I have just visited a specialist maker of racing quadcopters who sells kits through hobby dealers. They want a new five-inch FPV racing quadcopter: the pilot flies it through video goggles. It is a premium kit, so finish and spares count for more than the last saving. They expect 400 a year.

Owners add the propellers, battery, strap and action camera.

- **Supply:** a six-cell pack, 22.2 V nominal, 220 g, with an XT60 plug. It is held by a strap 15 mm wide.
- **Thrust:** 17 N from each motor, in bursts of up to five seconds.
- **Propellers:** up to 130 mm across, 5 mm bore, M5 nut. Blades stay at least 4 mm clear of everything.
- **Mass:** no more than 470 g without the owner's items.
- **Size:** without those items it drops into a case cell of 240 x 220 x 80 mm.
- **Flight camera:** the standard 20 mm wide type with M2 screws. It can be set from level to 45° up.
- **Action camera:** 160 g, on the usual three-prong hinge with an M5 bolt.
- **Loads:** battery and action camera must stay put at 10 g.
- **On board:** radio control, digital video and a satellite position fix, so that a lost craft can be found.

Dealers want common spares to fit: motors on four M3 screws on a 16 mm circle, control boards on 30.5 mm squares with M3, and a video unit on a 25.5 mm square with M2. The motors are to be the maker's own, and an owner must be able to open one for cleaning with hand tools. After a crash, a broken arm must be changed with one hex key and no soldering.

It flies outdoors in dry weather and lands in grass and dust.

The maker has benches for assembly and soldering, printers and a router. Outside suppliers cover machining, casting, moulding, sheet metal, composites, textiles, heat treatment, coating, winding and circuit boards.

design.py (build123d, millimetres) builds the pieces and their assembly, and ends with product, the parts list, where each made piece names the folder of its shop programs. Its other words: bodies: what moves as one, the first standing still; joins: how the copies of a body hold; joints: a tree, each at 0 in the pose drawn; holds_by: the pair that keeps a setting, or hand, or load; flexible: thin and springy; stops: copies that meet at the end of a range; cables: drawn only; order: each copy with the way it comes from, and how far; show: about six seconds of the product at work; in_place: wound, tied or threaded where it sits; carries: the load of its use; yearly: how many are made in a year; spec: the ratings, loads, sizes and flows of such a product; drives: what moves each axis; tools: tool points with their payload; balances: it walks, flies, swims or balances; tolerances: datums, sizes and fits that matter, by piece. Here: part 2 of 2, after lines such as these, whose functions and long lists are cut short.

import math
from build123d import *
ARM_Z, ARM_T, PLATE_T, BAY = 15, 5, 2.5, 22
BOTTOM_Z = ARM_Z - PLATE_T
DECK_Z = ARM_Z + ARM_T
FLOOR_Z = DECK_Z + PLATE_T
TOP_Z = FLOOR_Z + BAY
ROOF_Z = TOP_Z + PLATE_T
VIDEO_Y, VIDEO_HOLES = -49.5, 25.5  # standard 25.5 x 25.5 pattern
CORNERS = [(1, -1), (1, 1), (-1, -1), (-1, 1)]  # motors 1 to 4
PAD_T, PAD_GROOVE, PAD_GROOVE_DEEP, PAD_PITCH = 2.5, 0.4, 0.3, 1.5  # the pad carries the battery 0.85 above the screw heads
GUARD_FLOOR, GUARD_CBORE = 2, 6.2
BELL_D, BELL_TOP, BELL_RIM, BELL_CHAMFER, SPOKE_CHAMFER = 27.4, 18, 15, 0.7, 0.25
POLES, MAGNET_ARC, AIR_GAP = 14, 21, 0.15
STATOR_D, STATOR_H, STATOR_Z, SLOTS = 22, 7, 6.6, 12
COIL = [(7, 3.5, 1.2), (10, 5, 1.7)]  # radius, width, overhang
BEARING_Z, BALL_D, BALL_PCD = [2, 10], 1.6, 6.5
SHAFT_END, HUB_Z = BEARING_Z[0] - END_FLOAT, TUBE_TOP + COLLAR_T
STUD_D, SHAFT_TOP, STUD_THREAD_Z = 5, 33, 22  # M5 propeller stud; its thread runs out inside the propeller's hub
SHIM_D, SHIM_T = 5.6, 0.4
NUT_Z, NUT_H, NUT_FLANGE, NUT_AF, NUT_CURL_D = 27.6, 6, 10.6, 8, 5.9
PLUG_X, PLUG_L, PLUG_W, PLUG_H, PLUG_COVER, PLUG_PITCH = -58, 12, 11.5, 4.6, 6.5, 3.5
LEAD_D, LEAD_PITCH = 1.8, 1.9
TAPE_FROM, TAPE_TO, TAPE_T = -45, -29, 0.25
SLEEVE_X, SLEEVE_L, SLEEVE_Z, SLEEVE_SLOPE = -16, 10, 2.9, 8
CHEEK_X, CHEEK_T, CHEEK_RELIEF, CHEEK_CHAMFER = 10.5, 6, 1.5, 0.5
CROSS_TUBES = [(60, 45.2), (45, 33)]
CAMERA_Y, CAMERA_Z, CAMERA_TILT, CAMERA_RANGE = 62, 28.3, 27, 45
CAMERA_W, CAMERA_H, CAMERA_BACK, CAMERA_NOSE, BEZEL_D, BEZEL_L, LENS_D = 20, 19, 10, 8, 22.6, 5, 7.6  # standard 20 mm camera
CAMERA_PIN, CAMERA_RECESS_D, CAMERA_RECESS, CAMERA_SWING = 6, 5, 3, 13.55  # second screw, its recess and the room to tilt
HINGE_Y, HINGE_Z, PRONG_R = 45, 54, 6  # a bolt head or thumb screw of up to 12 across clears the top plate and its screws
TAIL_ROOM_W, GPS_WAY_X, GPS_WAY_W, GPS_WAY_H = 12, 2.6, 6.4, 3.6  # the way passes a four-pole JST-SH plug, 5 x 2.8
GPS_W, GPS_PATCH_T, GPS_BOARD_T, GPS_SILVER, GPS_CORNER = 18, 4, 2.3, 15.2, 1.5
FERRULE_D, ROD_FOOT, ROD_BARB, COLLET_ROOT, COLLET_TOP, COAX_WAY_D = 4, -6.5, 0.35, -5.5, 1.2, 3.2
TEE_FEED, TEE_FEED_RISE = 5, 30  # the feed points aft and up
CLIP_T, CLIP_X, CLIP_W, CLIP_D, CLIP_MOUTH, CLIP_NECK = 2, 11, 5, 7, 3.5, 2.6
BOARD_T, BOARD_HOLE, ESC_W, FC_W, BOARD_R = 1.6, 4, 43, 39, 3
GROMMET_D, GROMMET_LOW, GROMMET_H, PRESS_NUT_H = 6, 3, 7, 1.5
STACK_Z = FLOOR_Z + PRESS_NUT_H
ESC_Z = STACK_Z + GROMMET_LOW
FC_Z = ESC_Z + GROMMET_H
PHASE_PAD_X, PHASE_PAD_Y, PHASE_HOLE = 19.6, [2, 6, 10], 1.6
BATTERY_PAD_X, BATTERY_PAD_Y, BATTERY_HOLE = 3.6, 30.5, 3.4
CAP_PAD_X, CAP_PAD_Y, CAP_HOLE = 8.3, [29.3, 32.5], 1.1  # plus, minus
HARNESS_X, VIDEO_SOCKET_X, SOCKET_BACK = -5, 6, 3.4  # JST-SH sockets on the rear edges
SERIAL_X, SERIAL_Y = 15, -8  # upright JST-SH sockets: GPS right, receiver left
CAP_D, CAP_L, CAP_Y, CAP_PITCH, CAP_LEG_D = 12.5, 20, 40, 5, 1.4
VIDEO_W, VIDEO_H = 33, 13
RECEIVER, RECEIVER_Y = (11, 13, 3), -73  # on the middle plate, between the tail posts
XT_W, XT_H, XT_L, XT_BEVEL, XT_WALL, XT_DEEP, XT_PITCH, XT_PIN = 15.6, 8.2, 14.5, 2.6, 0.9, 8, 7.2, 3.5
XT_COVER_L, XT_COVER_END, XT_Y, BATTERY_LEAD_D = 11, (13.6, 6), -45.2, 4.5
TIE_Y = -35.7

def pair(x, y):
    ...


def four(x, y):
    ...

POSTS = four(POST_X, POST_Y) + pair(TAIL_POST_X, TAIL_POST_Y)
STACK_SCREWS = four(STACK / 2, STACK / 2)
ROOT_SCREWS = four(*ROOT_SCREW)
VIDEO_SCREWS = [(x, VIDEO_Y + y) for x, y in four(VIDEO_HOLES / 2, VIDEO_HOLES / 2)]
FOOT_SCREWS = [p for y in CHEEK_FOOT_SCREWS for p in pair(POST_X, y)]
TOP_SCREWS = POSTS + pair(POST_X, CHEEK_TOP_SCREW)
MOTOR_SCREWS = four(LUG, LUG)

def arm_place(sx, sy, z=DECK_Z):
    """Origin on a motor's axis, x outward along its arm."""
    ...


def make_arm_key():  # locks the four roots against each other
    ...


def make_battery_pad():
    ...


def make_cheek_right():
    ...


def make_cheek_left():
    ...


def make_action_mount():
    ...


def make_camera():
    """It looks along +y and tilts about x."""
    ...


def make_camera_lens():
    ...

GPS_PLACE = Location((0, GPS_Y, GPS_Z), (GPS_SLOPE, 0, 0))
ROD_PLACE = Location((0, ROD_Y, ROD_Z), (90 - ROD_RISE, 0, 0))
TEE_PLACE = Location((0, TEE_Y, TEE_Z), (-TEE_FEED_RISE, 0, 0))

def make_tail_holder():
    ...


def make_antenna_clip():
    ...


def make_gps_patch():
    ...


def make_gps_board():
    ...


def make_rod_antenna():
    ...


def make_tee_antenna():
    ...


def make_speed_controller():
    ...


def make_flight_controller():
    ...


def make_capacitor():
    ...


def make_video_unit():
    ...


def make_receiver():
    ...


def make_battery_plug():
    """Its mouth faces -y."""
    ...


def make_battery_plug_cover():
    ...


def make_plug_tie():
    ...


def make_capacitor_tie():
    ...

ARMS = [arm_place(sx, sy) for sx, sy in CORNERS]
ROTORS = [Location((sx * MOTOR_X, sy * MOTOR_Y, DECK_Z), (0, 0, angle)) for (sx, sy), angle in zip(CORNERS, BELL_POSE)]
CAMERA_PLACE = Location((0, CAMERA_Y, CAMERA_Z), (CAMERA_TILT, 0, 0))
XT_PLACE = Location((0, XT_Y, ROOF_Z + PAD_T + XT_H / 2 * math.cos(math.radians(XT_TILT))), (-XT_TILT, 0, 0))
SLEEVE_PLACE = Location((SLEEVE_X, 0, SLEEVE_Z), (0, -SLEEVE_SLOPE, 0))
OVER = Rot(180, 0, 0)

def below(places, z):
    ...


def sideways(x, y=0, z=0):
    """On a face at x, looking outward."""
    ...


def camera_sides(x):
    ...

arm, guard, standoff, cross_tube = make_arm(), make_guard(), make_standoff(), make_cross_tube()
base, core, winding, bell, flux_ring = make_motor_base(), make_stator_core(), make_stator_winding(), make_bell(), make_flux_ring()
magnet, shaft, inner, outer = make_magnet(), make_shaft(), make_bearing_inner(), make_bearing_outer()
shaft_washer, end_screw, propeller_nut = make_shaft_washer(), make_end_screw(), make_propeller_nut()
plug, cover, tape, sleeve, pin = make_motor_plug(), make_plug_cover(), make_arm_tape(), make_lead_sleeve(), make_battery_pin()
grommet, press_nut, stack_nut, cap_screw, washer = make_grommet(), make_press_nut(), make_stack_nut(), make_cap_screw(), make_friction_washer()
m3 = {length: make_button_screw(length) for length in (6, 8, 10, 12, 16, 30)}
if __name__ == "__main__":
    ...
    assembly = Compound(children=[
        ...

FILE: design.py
        Pos(Z=ARM_Z) * make_arm_key(),  # Arm key-1
        *[a * (Pos(Z=-ARM_T) if sx == sy else OVER) * arm for a, (sx, sy) in zip(ARMS, CORNERS)],  # Arm
        *[a * Pos(Z=-ARM_T) * guard for a in ARMS],  # Guard
        *[Pos(x, y, FLOOR_Z) * standoff for x, y in POSTS],  # Standoff
        *[Pos(x, y, FLOOR_Z) * press_nut for x, y in ROOT_SCREWS + STACK_SCREWS],  # Press nut
        *[p * m3[12] for p in below(ROOT_SCREWS, BOTTOM_Z)],  # Root screw
        *[p * m3[16] for p in below(POSTS[:4], BOTTOM_Z)],  # Arm screw
        *[p * m3[30] for p in below(STACK_SCREWS, BOTTOM_Z)],  # Stack screw
        *[p * m3[10] for p in below(POSTS[4:], DECK_Z - CLIP_T)],  # Tail screw
        *[Pos(x, y, ROOF_Z) * m3[8] for x, y in TOP_SCREWS],  # Top screw
        Pos(Z=ROOF_Z) * make_battery_pad(),  # Battery pad-1
        *[a * base for a in ARMS],  # Motor base
        *[a * Pos(Z=STATOR_Z) * core for a in ARMS],  # Stator core
        *[a * Pos(Z=STATOR_Z) * winding for a in ARMS],  # Stator winding
        *[a * Pos(Z=z) * outer for a in ARMS for z in BEARING_Z],  # Bearing outer ring
        *[r * Pos(Z=z) * inner for r in ROTORS for z in BEARING_Z],  # Bearing inner ring
        *[r * bell for r in ROTORS],  # Bell
        *[r * flux_ring for r in ROTORS],  # Flux ring
        *[r * Location((0, 0, STATOR_Z), (0, 0, k * 360 / POLES)) * magnet for r in ROTORS for k in range(POLES)],  # Magnet
        *[r * shaft for r in ROTORS],  # Shaft
        *[r * Pos(Z=SHAFT_END - SHIM_T) * shaft_washer for r in ROTORS],  # Shaft washer
        *[r * Pos(Z=SHAFT_END - SHIM_T) * OVER * end_screw for r in ROTORS],  # End screw
        *[r * Pos(Z=NUT_Z) * propeller_nut for r in ROTORS],  # Propeller nut
        *[a * p * m3[8] for a in ARMS for p in below(MOTOR_SCREWS[2:], -ARM_T)],  # Motor screw
        *[a * p * m3[10] for a in ARMS for p in below(MOTOR_SCREWS[:2], -ARM_T - GUARD_FLOOR)],  # Guard screw
        *[a * Pos(PLUG_X, 0, PLUG_H / 2) * plug for a in ARMS],  # Motor plug
        *[a * Location((PLUG_X, 0, PLUG_H / 2), (0, 0, turn)) * cover for a in ARMS for turn in (0, 180)],  # Plug cover
        *[a * tape for a in ARMS],  # Arm tape
        *[a * SLEEVE_PLACE * sleeve for a in ARMS],  # Lead sleeve
        make_cheek_right(),  # Right cheek-1
        make_cheek_left(),  # Left cheek-1
        *[sideways(-CHEEK_X, y, z) * OVER * cross_tube for y, z in CROSS_TUBES],  # Cross tube
        *[sideways(side * (CHEEK_X + CHEEK_T), y, z) * m3[12] for side in (1, -1) for y, z in CROSS_TUBES],  # Cross screw
        *[p * m3[8] for p in below(FOOT_SCREWS[:2], BOTTOM_Z)],  # Cheek screw
        *[p * m3[6] for p in below(FOOT_SCREWS[2:], BOTTOM_Z)],  # Toe screw
        make_action_mount(),  # Action camera mount-1
        CAMERA_PLACE * make_camera(),  # Camera-1
        CAMERA_PLACE * make_camera_lens(),  # Camera lens-1
        *[p * washer for p in camera_sides(CAMERA_W / 2)],  # Friction washer
        *[p * cap_screw for p in camera_sides(CHEEK_X + CHEEK_T - CAMERA_RECESS)],  # Camera screw
        make_tail_holder(),  # Tail holder-1
        make_antenna_clip(),  # Antenna clip-1
        GPS_PLACE * make_gps_patch(),  # GPS patch-1
        GPS_PLACE * make_gps_board(),  # GPS board-1
        ROD_PLACE * make_rod_antenna(),  # Rod antenna-1
        TEE_PLACE * make_tee_antenna(),  # T antenna-1
        Pos(Z=ESC_Z) * make_speed_controller(),  # Speed controller-1
        Pos(Z=FC_Z) * make_flight_controller(),  # Flight controller-1
        *[Pos(x, y, STACK_Z + k * GROMMET_H) * grommet for k in (0, 1) for x, y in STACK_SCREWS],  # Grommet
        *[Pos(x, y, STACK_Z + 2 * GROMMET_H) * stack_nut for x, y in STACK_SCREWS],  # Stack nut
        Pos(0, CAP_Y, ARM_Z + CAP_D / 2) * make_capacitor(),  # Capacitor-1
        Plane.YZ.location * Pos(X=CAP_Y) * make_capacitor_tie(),  # Capacitor tie-1
        Pos(0, VIDEO_Y, FLOOR_Z) * make_video_unit(),  # Video unit-1
        *[p * cap_screw for p in below(VIDEO_SCREWS, DECK_Z)],  # Video screw
        Pos(0, RECEIVER_Y, FLOOR_Z) * make_receiver(),  # Receiver-1
        XT_PLACE * make_battery_plug(),  # Battery plug-1
        XT_PLACE * make_battery_plug_cover(),  # Battery plug cover-1
        *[XT_PLACE * Location((x, 0, 0), (90, 0, 0)) * pin for x, _ in pair(XT_PITCH / 2, 0)],  # Battery pin
        Location((0, TIE_Y, 0), (90, 0, 0)) * make_plug_tie(),  # Plug tie-1
    ])


# ======================================================================= wiring
def way(place, *points, body="frame"):
    """Points (position, direction) of a cable, given in a piece's coordinates."""
    turn = Location((0, 0, 0), place.orientation)
    return [[body, list((place * Pos(*p)).position), list((turn * Pos(*d)).position.normalized())] for p, d in points]


def cable(d, colour, *parts):
    return {"d": d, "finish": f"{colour} plastic", "through": [point for part in parts for point in part]}


HERE, RED = Location(), "#e0403c"
RIGHT, INWARD, FORE, AFT, ABOVE, DOWNWARD = (1, 0, 0), (-1, 0, 0), (0, 1, 0), (0, -1, 0), (0, 0, 1), (0, 0, -1)
ESC_TOP, FC_TOP = ESC_Z + BOARD_T, FC_Z + BOARD_T


def motor_lead(arm, k):
    """From the winding, through sleeve and tape, to the outer half of the plug."""
    y, pin_y, pin_z = k * LEAD_PITCH, k * PLUG_PITCH, PLUG_H / 2
    return cable(LEAD_D, "black", way(arm, ((-COIL[0][0] - 0.8, y, STATOR_Z - COIL[1][2]), (-1, 0, -0.55))),
                 way(arm * SLEEVE_PLACE, ((SLEEVE_L / 2, y, 0), INWARD), ((-SLEEVE_L / 2, y, 0), INWARD)),
                 way(arm, ((TAPE_TO, y, LEAD_D / 2 + 0.1), INWARD), ((TAPE_FROM, pin_y, pin_z), INWARD), ((PLUG_X + PLUG_L / 2, pin_y, pin_z), INWARD)))


def phase_lead(sx, sy, k):
    """From the inner half of the plug, in a loop along the body's side, to its pad."""
    start, y, z = PLUG_X - PLUG_L / 2, k * sx * sy * PLUG_PITCH, ESC_TOP + LEAD_D / 2
    tuck, bulge, heading = (22.8 - 1.5 * k, 28 + 2 * k, 24.3 + 1.3 * k), (24.5 - 1.5 * k, 13.5 + 3.5 * k, z + 0.6 * k), math.radians(60 - 22 * k)
    return cable(LEAD_D, "black", way(arm_place(sx, sy), ((start, y, PLUG_H / 2), INWARD), ((start - PLUG_COVER, y, PLUG_H / 2), INWARD)),
                 way(HERE, ((sx * tuck[0], sy * tuck[1], tuck[2]), (-sx * 0.2, -sy, 0.45)), ((sx * bulge[0], sy * bulge[1], bulge[2]), (sx * 0.05, -sy, 0.1)),
                     ((sx * PHASE_PAD_X, sy * PHASE_PAD_Y[k + 1], z), (-sx * math.sin(heading), -sy * math.cos(heading), 0))))


def battery_lead(x, colour):
    high = ROOF_Z + PAD_T + BATTERY_LEAD_D / 2 + 0.1
    return cable(BATTERY_LEAD_D, colour, way(XT_PLACE, ((x, 0, 0), FORE), ((x, XT_COVER_L, 0), FORE)),
                 way(HERE, ((0.7 * x, -12, high), FORE), ((0.7 * x, 19, high + 1.6), FORE), ((0.85 * x, 32.5, 40), DOWNWARD),
                     ((x, BATTERY_PAD_Y, ESC_TOP), DOWNWARD)))


def capacitor_leg(side, colour, pad_y, *between):
    """One of its own legs, in a sleeve, from the can's end up into its pad."""
    return cable(CAP_LEG_D, colour, way(HERE, ((CAP_L / 2, CAP_Y, CAP_Z + side * CAP_PITCH / 2), RIGHT), *between, ((CAP_PAD_X, pad_y, ESC_Z), (-0.3, -0.2, 1))))


def flat_lead(colours, route):
    """Wires side by side; route(k) is the way of the one that lies k pitches off the middle."""
    return [cable(WIRE_D, colour, route(k - (len(colours) - 1) / 2)) for k, colour in enumerate(colours) if colour]


def board_harness(k):
    x, low, high = HARNESS_X + k, ESC_TOP + MOUTH_Z, FC_TOP + MOUTH_Z
    return way(HERE, ((x, ESC_MOUTH, low), AFT), ((x, ESC_MOUTH - 4.5, (low + high) / 2), ABOVE), ((x, FC_MOUTH - 2.5, high), FORE), ((x, FC_MOUTH, high), FORE))


def video_lead(k):
    return way(HERE, ((VIDEO_SOCKET_X + k, FC_MOUTH, FC_TOP + MOUTH_Z), AFT), ((VIDEO_SOCKET_X + k, VIDEO_FRONT, FLOOR_Z + 9), AFT))


def serial_lead(side, k):
    """Up from an upright socket of the flight controller, then aft and down onto the video unit, clear of the battery strap."""
    return way(HERE, ((side * SERIAL_X, SERIAL_Y + k, FC_TOP + 2), ABOVE), ((side * (SERIAL_X - 4.5 - 0.5 * k), SERIAL_Y - 1 + 0.8 * k, TOP_Z - 2), (-side, -0.6, 0)),
               ((side * (8 - k * WIRE_D), -17, TOP_Z - 2.6), (0, -1, -0.15)), ((side * (8 - k * WIRE_D), VIDEO_FRONT, LEAD_Z), AFT))


def gps_lead(k):
    x, z = GPS_WAY_X - k * WIRE_D, -GPS_PATCH_T - 0.5
    return serial_lead(1, k) + way(HERE, ((x + 4, -55, LEAD_Z), AFT), ((x, -72, LEAD_Z + 1), AFT), ((x, -87, LEAD_Z - 0.8), AFT)) + way(GPS_PLACE, ((x, GPS_W / 2, z), AFT))


def receiver_lead(k):
    x = k * WIRE_D - 3
    return serial_lead(-1, k) + way(HERE, ((x - 1, VIDEO_REAR + 2, LEAD_Z), AFT), ((x, RECEIVER_Y + 4, LEAD_Z - 5), DOWNWARD), ((x, RECEIVER_Y + 4, FLOOR_Z + RECEIVER[2]), DOWNWARD))


CAP_Z, VIDEO_FRONT, VIDEO_REAR, RECEIVER_Z = ARM_Z + CAP_D / 2, VIDEO_Y + VIDEO_W / 2, VIDEO_Y - VIDEO_W / 2, FLOOR_Z + RECEIVER[2] / 2
ESC_MOUTH, FC_MOUTH, MOUTH_Z, WIRE_D, LEAD_Z = 1 - ESC_W / 2, 1 - FC_W / 2, 1.5, 0.8, FLOOR_Z + VIDEO_H + 2

# Rails: battery 22.2 V (25.2 V full), 186 A in bursts: XT60, 12 AWG leads, speed controller J1; capacitor and a 26 V surge clamp across it.
#   9 V, 1 A from the flight controller's U5, on J2: video unit and, through it, the camera.
#   5 V, 1 A from its U6: GPS on J3, receiver on J4. 3.3 V, 0.3 A from its U7: processor, gyro, barometer and log memory.
# Motors 1 to 4: one three-phase bridge of 40 V MOSFETs each on the speed controller, 15 A steady and 46 A for five seconds, over three leads and an MR30 pair.
#   Comparators commutate on the back-EMF; no brake or encoder. A shunt in each bridge limits it to 46 A and trips it at 100 A; their sum goes to the flight controller.
#   As on all such craft, leads and plugs are sized for the steady current, and take the peak in short bursts only.
# The receiver's arming switch and its failsafe stop the motors; the XT60 isolates the battery. Racing quadcopters have no fuse.
CABLES = [
    *[motor_lead(arm, k) for arm in ARMS for k in (-1, 0, 1)],
    *[phase_lead(sx, sy, k) for sx, sy in CORNERS for k in (-1, 0, 1)],
    battery_lead(-BATTERY_PAD_X, RED),
    battery_lead(BATTERY_PAD_X, "black"),
    capacitor_leg(1, "black", CAP_PAD_Y[1], ((12, 36.5, 24), (-0.2, -1, 0.1))),
    capacitor_leg(-1, RED, CAP_PAD_Y[0], ((13.6, 36.5, 21.3), (-0.1, -1, 0.6)), ((11, 31.5, 24), (-0.8, -1, 0.4))),
    # between the boards: ground, battery, four motor signals, current, telemetry
    *flat_lead(["black", RED, "white", "white", "white", "white", "green", "yellow"], board_harness),
    # to the video unit: 9 V, ground, serial, ground
    *flat_lead([RED, "black", "white", "yellow", "black", None], video_lead),
    # to GPS and receiver: 5 V, ground, serial
    *flat_lead([RED, "black", "white", "yellow"], gps_lead),
    *flat_lead(["yellow", "white", "black", RED], receiver_lead),
    # coaxial leads: camera to video unit, with a slack bow for the tilt, then over the stack; video unit to rod antenna; receiver to T antenna
    cable(1.2, "black", way(CAMERA_PLACE, ((0, -CAMERA_BACK, 1.5), AFT), body="camera"),
          way(HERE, ((-4, 47, 26.2), (-0.9, -1, 0.6)), ((-7.5, CAP_Y, CAP_Z + CAP_D / 2 + 1.1), (-0.1, -1, 0.35)), ((-8, 29, 37), (0, -1, 0.9)), ((-6, 17, 41), (0.3, -1, 0)),
              ((0, -17, 41), AFT), ((0.5, -27, 34), (0, -0.3, -1)), ((0.5, VIDEO_FRONT, FLOOR_Z + 6), AFT))),
    cable(1.2, "black", way(HERE, ((0, VIDEO_REAR, FLOOR_Z + 9), AFT), ((0, -74, 32), (0, -1, 0.2))), way(ROD_PLACE, ((0, 0, ROD_FOOT - 2.5), ABOVE), ((0, 0, ROD_FOOT), ABOVE))),
    cable(1.2, "black", way(HERE, ((0, RECEIVER_Y - RECEIVER[1] / 2, RECEIVER_Z), AFT), ((0, -87, 20), DOWNWARD)), way(TEE_PLACE, ((0, -TEE_FEED, 0), FORE))),
]


def copies(name, numbers):
    return [f"{name}-{n}" for n in numbers]


def every(name, count):
    return copies(name, range(1, count + 1))


def share(name, each, motor):
    """The copies that belong to one motor."""
    return copies(name, range((motor - 1) * each + 1, motor * each + 1))


def put(names, way_in=None, travel=30):
    return {"put": names, **({"from": list(way_in), "travel": travel} if way_in else {})}


def tapped(d, pitch, start, end, male=False):
    return {"male": male, "d": d, "pitch": pitch, "from": list(start), "to": list(end)}


MOTORS = range(1, 5)


def motor_steps(n):
    (low_outer, high_outer), (low_inner, high_inner) = share("Bearing outer ring", 2, n), share("Bearing inner ring", 2, n)
    # Shaft and ring are pressed on with retaining compound; each magnet is glued in its seat between two teeth of the bell.
    rotor = [put([f"Bell-{n}"]), put([f"Shaft-{n}"], DOWNWARD, 40), put([f"Flux ring-{n}"], DOWNWARD), put(share("Magnet", POLES, n), DOWNWARD)]
    # The cured rotor is balanced in two planes to G2.5, with epoxy putty inside the spigot and between the magnets' lower ends; the dabs aren't drawn
    # It then slides into the bearings by hand, and lifts out again once the end screw is off.
    return [{"group": f"rotor {n}", "steps": rotor},
            {"group": f"motor {n}", "steps": [put([f"Motor base-{n}"]), put([low_outer, low_inner], DOWNWARD), put([high_outer, high_inner], ABOVE),
                                              put([f"Stator core-{n}", f"Stator winding-{n}"], ABOVE), put([f"@rotor {n}"], ABOVE),
                                              put([f"Shaft washer-{n}"], DOWNWARD), put([f"End screw-{n}"], DOWNWARD)]}]


def along(place, direction):
    return way(place, ((0, 0, 0), direction))[0][2]


CARBON = {"material": "phenolic laminate", "finish": "#262628 plastic"}
PRINTED = {"material": "PA12", "finish": "black plastic"}
STATOR = "wound stator 2207, 12 slots, 1950 KV, 25.2 V 46 A, three 20 AWG leads"
PLUGS = "MR30 plug pair with covers"
XT60 = "XT60 male plug with cover, 60 A"
GPS = "GPS receiver module 18 x 18, 5 V 0.05 A"
CAMERA = "digital FPV camera, 20 mm, with brass M2 inserts"


def steel_screw(size):
    return {"bought": size, "finish": "nickel steel"}


product = {
    "name": "Five-inch FPV racing quadcopter",
    "yearly": 400,
    "pieces": {
        "Bottom plate": {"folder": "bottom_plate", **CARBON},
        "Middle plate": {"folder": "middle_plate", **CARBON},
        "Top plate": {"folder": "top_plate", **CARBON},
        "Arm key": {"folder": "arm_key", **CARBON},
        "Arm": {"folder": "arm", **CARBON},
        "Guard": {"folder": "guard", "material": "TPU", "finish": "black plastic"},
        "Standoff": {"folder": "standoff", "material": "aluminium 6061-T6", "finish": "black anodised"},
        "Cross tube": {"folder": "cross_tube", "material": "aluminium 6061-T6", "finish": "black anodised"},
        "Right cheek": {"folder": "right_cheek", "material": "aluminium 7075-T6", "finish": "black anodised"},
        "Left cheek": {"folder": "left_cheek", "material": "aluminium 7075-T6", "finish": "black anodised"},
        "Action camera mount": {"folder": "action_mount", **PRINTED},
        "Tail holder": {"folder": "tail_holder", **PRINTED},
        "Antenna clip": {"folder": "antenna_clip", **PRINTED},
        "Battery pad": {"folder": "battery_pad", "material": "rubber EPDM", "finish": "#38383a plastic"},
        "Motor base": {"folder": "motor_base", "material": "aluminium 7075-T6", "finish": "grey anodised"},
        "Bell": {"folder": "bell", "material": "aluminium 6061-T6", "finish": "aluminium"},
        "Flux ring": {"folder": "flux_ring", "material": "mild steel S235", "finish": "black paint"},
        "Shaft": {"folder": "shaft", "material": "stainless steel 420", "finish": "stainless steel",
                  "threads": [tapped(STUD_D, 0.8, (0, 0, SHAFT_TOP), (0, 0, STUD_THREAD_Z), male=True)]},
        "Speed controller": {"folder": "speed_controller", "material": "FR4", "finish": "black plastic"},
        "Flight controller": {"folder": "flight_controller", "material": "FR4", "finish": "black plastic"},
        "Stator core": {"bought": STATOR, "material": "electrical steel", "finish": "steel", "grams": 8.4},
        "Stator winding": {"bought": STATOR, "material": "copper", "finish": "copper", "grams": 5},
        "Magnet": {"bought": "arc magnet N52SH, 7 x 4.3 x 1.2, nickel plated", "material": "neodymium", "finish": "nickel steel", "grams": 0.28},
        "Bearing outer ring": {"bought": "BEARING 684"},
        "Bearing inner ring": {"bought": "BEARING 684"},
        "Shaft washer": {"bought": "brass washer 2.6 x 5.6 x 0.4", "material": "brass", "finish": "brass", "grams": 0.07},
        "End screw": {"bought": "ISO7380 M2.5x4"},
        "Propeller nut": {"bought": "flanged lock nut M5 with nylon insert, low", "material": "steel", "finish": "#6b6a60 paint", "grams": 1.6,  # dark zinc plate
                          "threads": [tapped(STUD_D, 0.8, (0, 0, 0), (0, 0, NUT_H))]},
        "Press nut": {"bought": "CLINCH M3"},  # the kind for laminates, with a knurled shank
        "Root screw": steel_screw("ISO7380 M3x12"),
        "Arm screw": steel_screw("ISO7380 M3x16"),
        "Stack screw": steel_screw("ISO7380 M3x30"),
        "Tail screw": steel_screw("ISO7380 M3x10"),
        "Top screw": steel_screw("ISO7380 M3x8"),
        "Motor screw": steel_screw("ISO7380 M3x8"),
        "Guard screw": steel_screw("ISO7380 M3x10"),
        "Cross screw": steel_screw("ISO7380 M3x12"),
        "Cheek screw": steel_screw("ISO7380 M3x8"),
        "Toe screw": steel_screw("ISO7380 M3x6"),
        "Camera screw": {"bought": "ISO4762 M2x6", "finish": "blackened steel"},
        "Video screw": {"bought": "ISO4762 M2x6", "finish": "blackened steel"},
        "Stack nut": {"bought": "ISO10511 M3"},
        "Friction washer": {"bought": "nylon washer 2.2 x 5 x 0.5", "material": "PA6", "finish": "black plastic", "grams": 0.01},
        "Grommet": {"bought": "silicone stack grommet M3, 6 x 7", "material": "silicone", "finish": "#7a2428 plastic", "grams": 0.13},
        "Motor plug": {"bought": PLUGS, "material": "PA6", "finish": "#f0b93c plastic", "grams": 1.8},
        "Plug cover": {"bought": PLUGS, "material": "PA6", "finish": "#55575a plastic", "grams": 0.3},
        "Arm tape": {"bought": "cloth harness tape, 16 wide", "material": "fabric", "finish": "black fabric", "grams": 0.2},
        "Lead sleeve": {"bought": "heat-shrink sleeve 5 x 10", "material": "rubber", "finish": "black rubber", "grams": 0.06},
        "Battery plug": {"bought": XT60, "material": "PA6", "finish": "#f0b93c plastic", "grams": 1.2},
        "Battery plug cover": {"bought": XT60, "material": "PA6", "finish": "#6a6b6c plastic", "grams": 0.7},
        "Battery pin": {"bought": XT60, "material": "brass", "finish": "brass", "grams": 1},
        "Plug tie": {"bought": "cable tie 2.5 x 100, nylon, 80 N", "material": "pa66", "finish": "black plastic", "grams": 0.25, "flexible": True},
        "Capacitor tie": {"bought": "cable tie 2.5 x 100, nylon, 80 N", "material": "pa66", "finish": "black plastic", "grams": 0.2, "flexible": True},
        "Capacitor": {"bought": "low-ESR electrolytic capacitor 1000 uF 35 V, 12.5 x 20", "material": "aluminium", "finish": "#20284a plastic", "grams": 3.8},
        "Camera": {"bought": CAMERA, "material": "PC", "finish": "black plastic", "grams": 9,
                   "threads": [tapped(2, 0.4, (side * CAMERA_W / 2, y, 0), (side * (CAMERA_W / 2 - 3.5), y, 0)) for side in (1, -1) for y in (0, -CAMERA_PIN)]},
        "Camera lens": {"bought": CAMERA, "material": "glass", "finish": "#30343c plastic", "grams": 0.2},
        "Video unit": {"bought": "digital video transmitter 5.8 GHz, 9 V 6 W", "material": "aluminium", "finish": "#55575a paint", "grams": 19,
                       "threads": [tapped(2, 0.4, (x, y, 0), (x, y, 4.5)) for x, y in four(VIDEO_HOLES / 2, VIDEO_HOLES / 2)]},
        "Receiver": {"bought": "radio receiver 2.4 GHz, 13 x 11, sleeved, 5 V 0.1 A", "material": "PVC", "finish": "black plastic", "grams": 1},
        "GPS patch": {"bought": GPS, "material": "ceramic", "finish": "#efe6d4 paint", "grams": 5.5},
        "GPS board": {"bought": GPS, "material": "FR4", "finish": "#7a5a48 paint", "grams": 1.5},
        "Rod antenna": {"bought": "sleeved dipole antenna 5.8 GHz", "material": "PVC", "finish": "black plastic", "grams": 1},
        "T antenna": {"bought": "T dipole antenna 2.4 GHz", "material": "PVC", "finish": "black plastic", "grams": 1.5},
    },
    "bodies": {
        "frame": [],
        **{f"rotor {n}": [*(f"{name}-{n}" for name in ("Bell", "Flux ring", "Shaft", "Shaft washer", "End screw", "Propeller nut")),
                          *share("Magnet", POLES, n), *share("Bearing inner ring", 2, n)] for n in MOTORS},
        "camera": ["Camera-1", "Camera lens-1", *every("Camera screw", 4), *every("Friction washer", 4)],
    },
    "joins": [
        *[[nut, "Middle plate-1", "press"] for nut in every("Press nut", 8)],
        *[[outer, f"Motor base-{n}", "press"] for n in MOTORS for outer in share("Bearing outer ring", 2, n)],
        *[[f"Stator core-{n}", f"Motor base-{n}", "glue"] for n in MOTORS],
        *[[f"Shaft-{n}", f"Bell-{n}", "press"] for n in MOTORS],
        *[[f"Flux ring-{n}", f"Bell-{n}", "press"] for n in MOTORS],
        *[[magnet, f"Flux ring-{n}", "glue"] for n in MOTORS for magnet in share("Magnet", POLES, n)],
        *[[f"Motor plug-{n}", f"Arm-{n}", "glue"] for n in MOTORS],  # held down by its taped leads, and free to unplug
        *[[f"Arm tape-{n}", f"Arm-{n}", "glue"] for n in MOTORS],  # self-adhesive
        ["Battery pad-1", "Top plate-1", "glue"],  # self-adhesive
        ["Receiver-1", "Middle plate-1", "glue"],  # double-sided foam tape
        ["Plug tie-1", "Top plate-1", "tie"],  # for transport: it is cut to clear the pad for the battery
        ["Plug tie-1", "Battery plug cover-1", "tie"],
        ["Capacitor tie-1", "Bottom plate-1", "tie"],
        ["Capacitor tie-1", "Capacitor-1", "tie"],
        ["GPS patch-1", "Tail holder-1", "snap"],
        ["GPS board-1", "Tail holder-1", "snap"],
        ["Rod antenna-1", "Tail holder-1", "snap"],
        ["T antenna-1", "Antenna clip-1", "snap"],
    ],
    "joints": [
        *[{"name": f"rotor {n}", "type": "hinge", "on": "frame", "moves": f"rotor {n}", "at": list(rotor.position), "axis": [0, 0, 1]} for n, rotor in zip(MOTORS, ROTORS)],
        {"name": "camera tilt", "type": "hinge", "on": "frame", "moves": "camera", "at": [0, CAMERA_Y, CAMERA_Z], "axis": [1, 0, 0],
         "range": [-CAMERA_TILT, CAMERA_RANGE - CAMERA_TILT], "holds_by": ["Friction washer-1", "Right cheek-1"]},
    ],
    "stops": [{"joint": "camera tilt", "at": at, "between": ["Camera screw-3", "Right cheek-1"]} for at in (-CAMERA_TILT, CAMERA_RANGE - CAMERA_TILT)],
    # 0.0049 N m an ampere: 15 A steady, 46 A for five seconds; 30,000 rpm
    "drives": [{"joint": f"rotor {n}", "by": [f"Stator core-{n}", f"Flux ring-{n}"], "rated": 0.075, "peak": 0.22, "speed": 180000, "brake": False} for n in MOTORS],
    "tools": [{"on": "Action camera mount-1", "at": [0, HINGE_Y, HINGE_Z], "payload_kg": 0.16}],
    "balances": True,  # it flies, once propellers and battery are fitted
    "cables": CABLES,
    # every screw that has no lock nut goes in with thread locker, which is no join here
    "order": [
        *[step for n in MOTORS for step in motor_steps(n)],
        {"group": "deck", "steps": [put(["Middle plate-1"]), put(every("Press nut", 8), ABOVE), put(["Video unit-1"], ABOVE), put(every("Video screw", 4), DOWNWARD)]},
        {"group": "nose", "steps": [put(["Action camera mount-1"]), put(every("Cross tube", 2), RIGHT), put(["Camera-1", "Camera lens-1"], FORE),
                                    put(copies("Friction washer", (1, 3)), RIGHT), put(copies("Friction washer", (2, 4)), INWARD),
                                    put(["Right cheek-1"], RIGHT), put(["Left cheek-1"], INWARD),
                                    put(copies("Cross screw", (1, 2)) + copies("Camera screw", (1, 3)), RIGHT),
                                    put(copies("Cross screw", (3, 4)) + copies("Camera screw", (2, 4)), INWARD)]},
        {"group": "tail", "steps": [put(["Tail holder-1"]), put(["GPS patch-1", "GPS board-1"], along(GPS_PLACE, ABOVE)), put(["Rod antenna-1"], along(ROD_PLACE, ABOVE))]},
        {"group": "roof", "steps": [put(["Top plate-1"]), put(["Battery pad-1"], ABOVE)]},
        *[{"group": name, "steps": [put([board_name]), put(copies("Grommet", numbers), ABOVE)]}
          for name, board_name, numbers in (("power board", "Speed controller-1", range(1, 5)), ("flight board", "Flight controller-1", range(5, 9)))],
        put(["Bottom plate-1"]),
        put(["Arm key-1"], ABOVE),
        *[put([f"Arm-{n}"], ABOVE) for n in MOTORS],
        put(["@deck"], ABOVE),
        put(every("Root screw", 4) + every("Stack screw", 4), DOWNWARD, 40),
        put(every("Standoff", 6), ABOVE),
        put(["Antenna clip-1"], DOWNWARD),
        put(every("Arm screw", 4) + every("Tail screw", 2), DOWNWARD),
        put(["T antenna-1"], DOWNWARD),
        *[put([f"@motor {n}"], ABOVE) for n in MOTORS],
        put(every("Motor screw", 8), DOWNWARD),
        put(every("Guard", 4), DOWNWARD),
        put(every("Guard screw", 8), DOWNWARD),
        put(["Capacitor-1"], ABOVE),
        {"put": ["Capacitor tie-1"], "in_place": "tied"},
        put(["@power board"], ABOVE),
        put(["@flight board"], ABOVE),
        put(every("Stack nut", 4), ABOVE),
        put(["@nose"], ABOVE, 50),
        put(every("Cheek screw", 2) + every("Toe screw", 2), DOWNWARD),
        put(["Receiver-1"], ABOVE),
        put(["@tail"], ABOVE, 40),
        {"put": every("Lead sleeve", 4), "in_place": "threaded"},
        *[put([f"Motor plug-{n}", *share("Plug cover", 2, n)], ABOVE) for n in MOTORS],
        {"put": every("Arm tape", 4), "in_place": "wound"},
        put(["@roof"], ABOVE),
        put(every("Top screw", 8), ABOVE),
        put(["Battery plug-1", "Battery plug cover-1", *every("Battery pin", 2)], ABOVE),
        {"put": ["Plug tie-1"], "in_place": "tied"},
        put(every("Propeller nut", 4), ABOVE),  # run on until the nylon grips; in use each clamps a propeller on its bell with 1.5 N m
    ],
    "show": [
        {"move": {"camera tilt": -CAMERA_TILT}, "seconds": 0.8},
        {"move": {"camera tilt": CAMERA_RANGE - CAMERA_TILT}, "seconds": 1},
        {"move": {"camera tilt": 0}, "seconds": 0.5},
        *[{"move": {f"rotor {n}": sx * sy * degrees for n, (sx, sy) in zip(MOTORS, CORNERS)}, "seconds": seconds, "steady": True}
          for degrees, seconds in ((360, 1.5), (2520, 2.5))],
    ],
    "tolerances": {"Bell": {"features": [{"at": [0, 0, (HUB_Z + BELL_TOP) / 2], "size": "H6"}]}},  # the reamed seat holds the shaft against the lock nut's drag
    "carries": [{"on": ["Battery pad-1"], "newtons": 22}],  # a 220 g battery at 10 g
    "spec": {"grams": 420,
             "volts": 22.2, "mates": [[shaft_name, "M5"] for shaft_name in every("Shaft", 4)],
             "loads": [{"on": shaft_name, "newtons": 17, "way": [0, 0, 1]} for shaft_name in every("Shaft", 4)]},  # full thrust
}
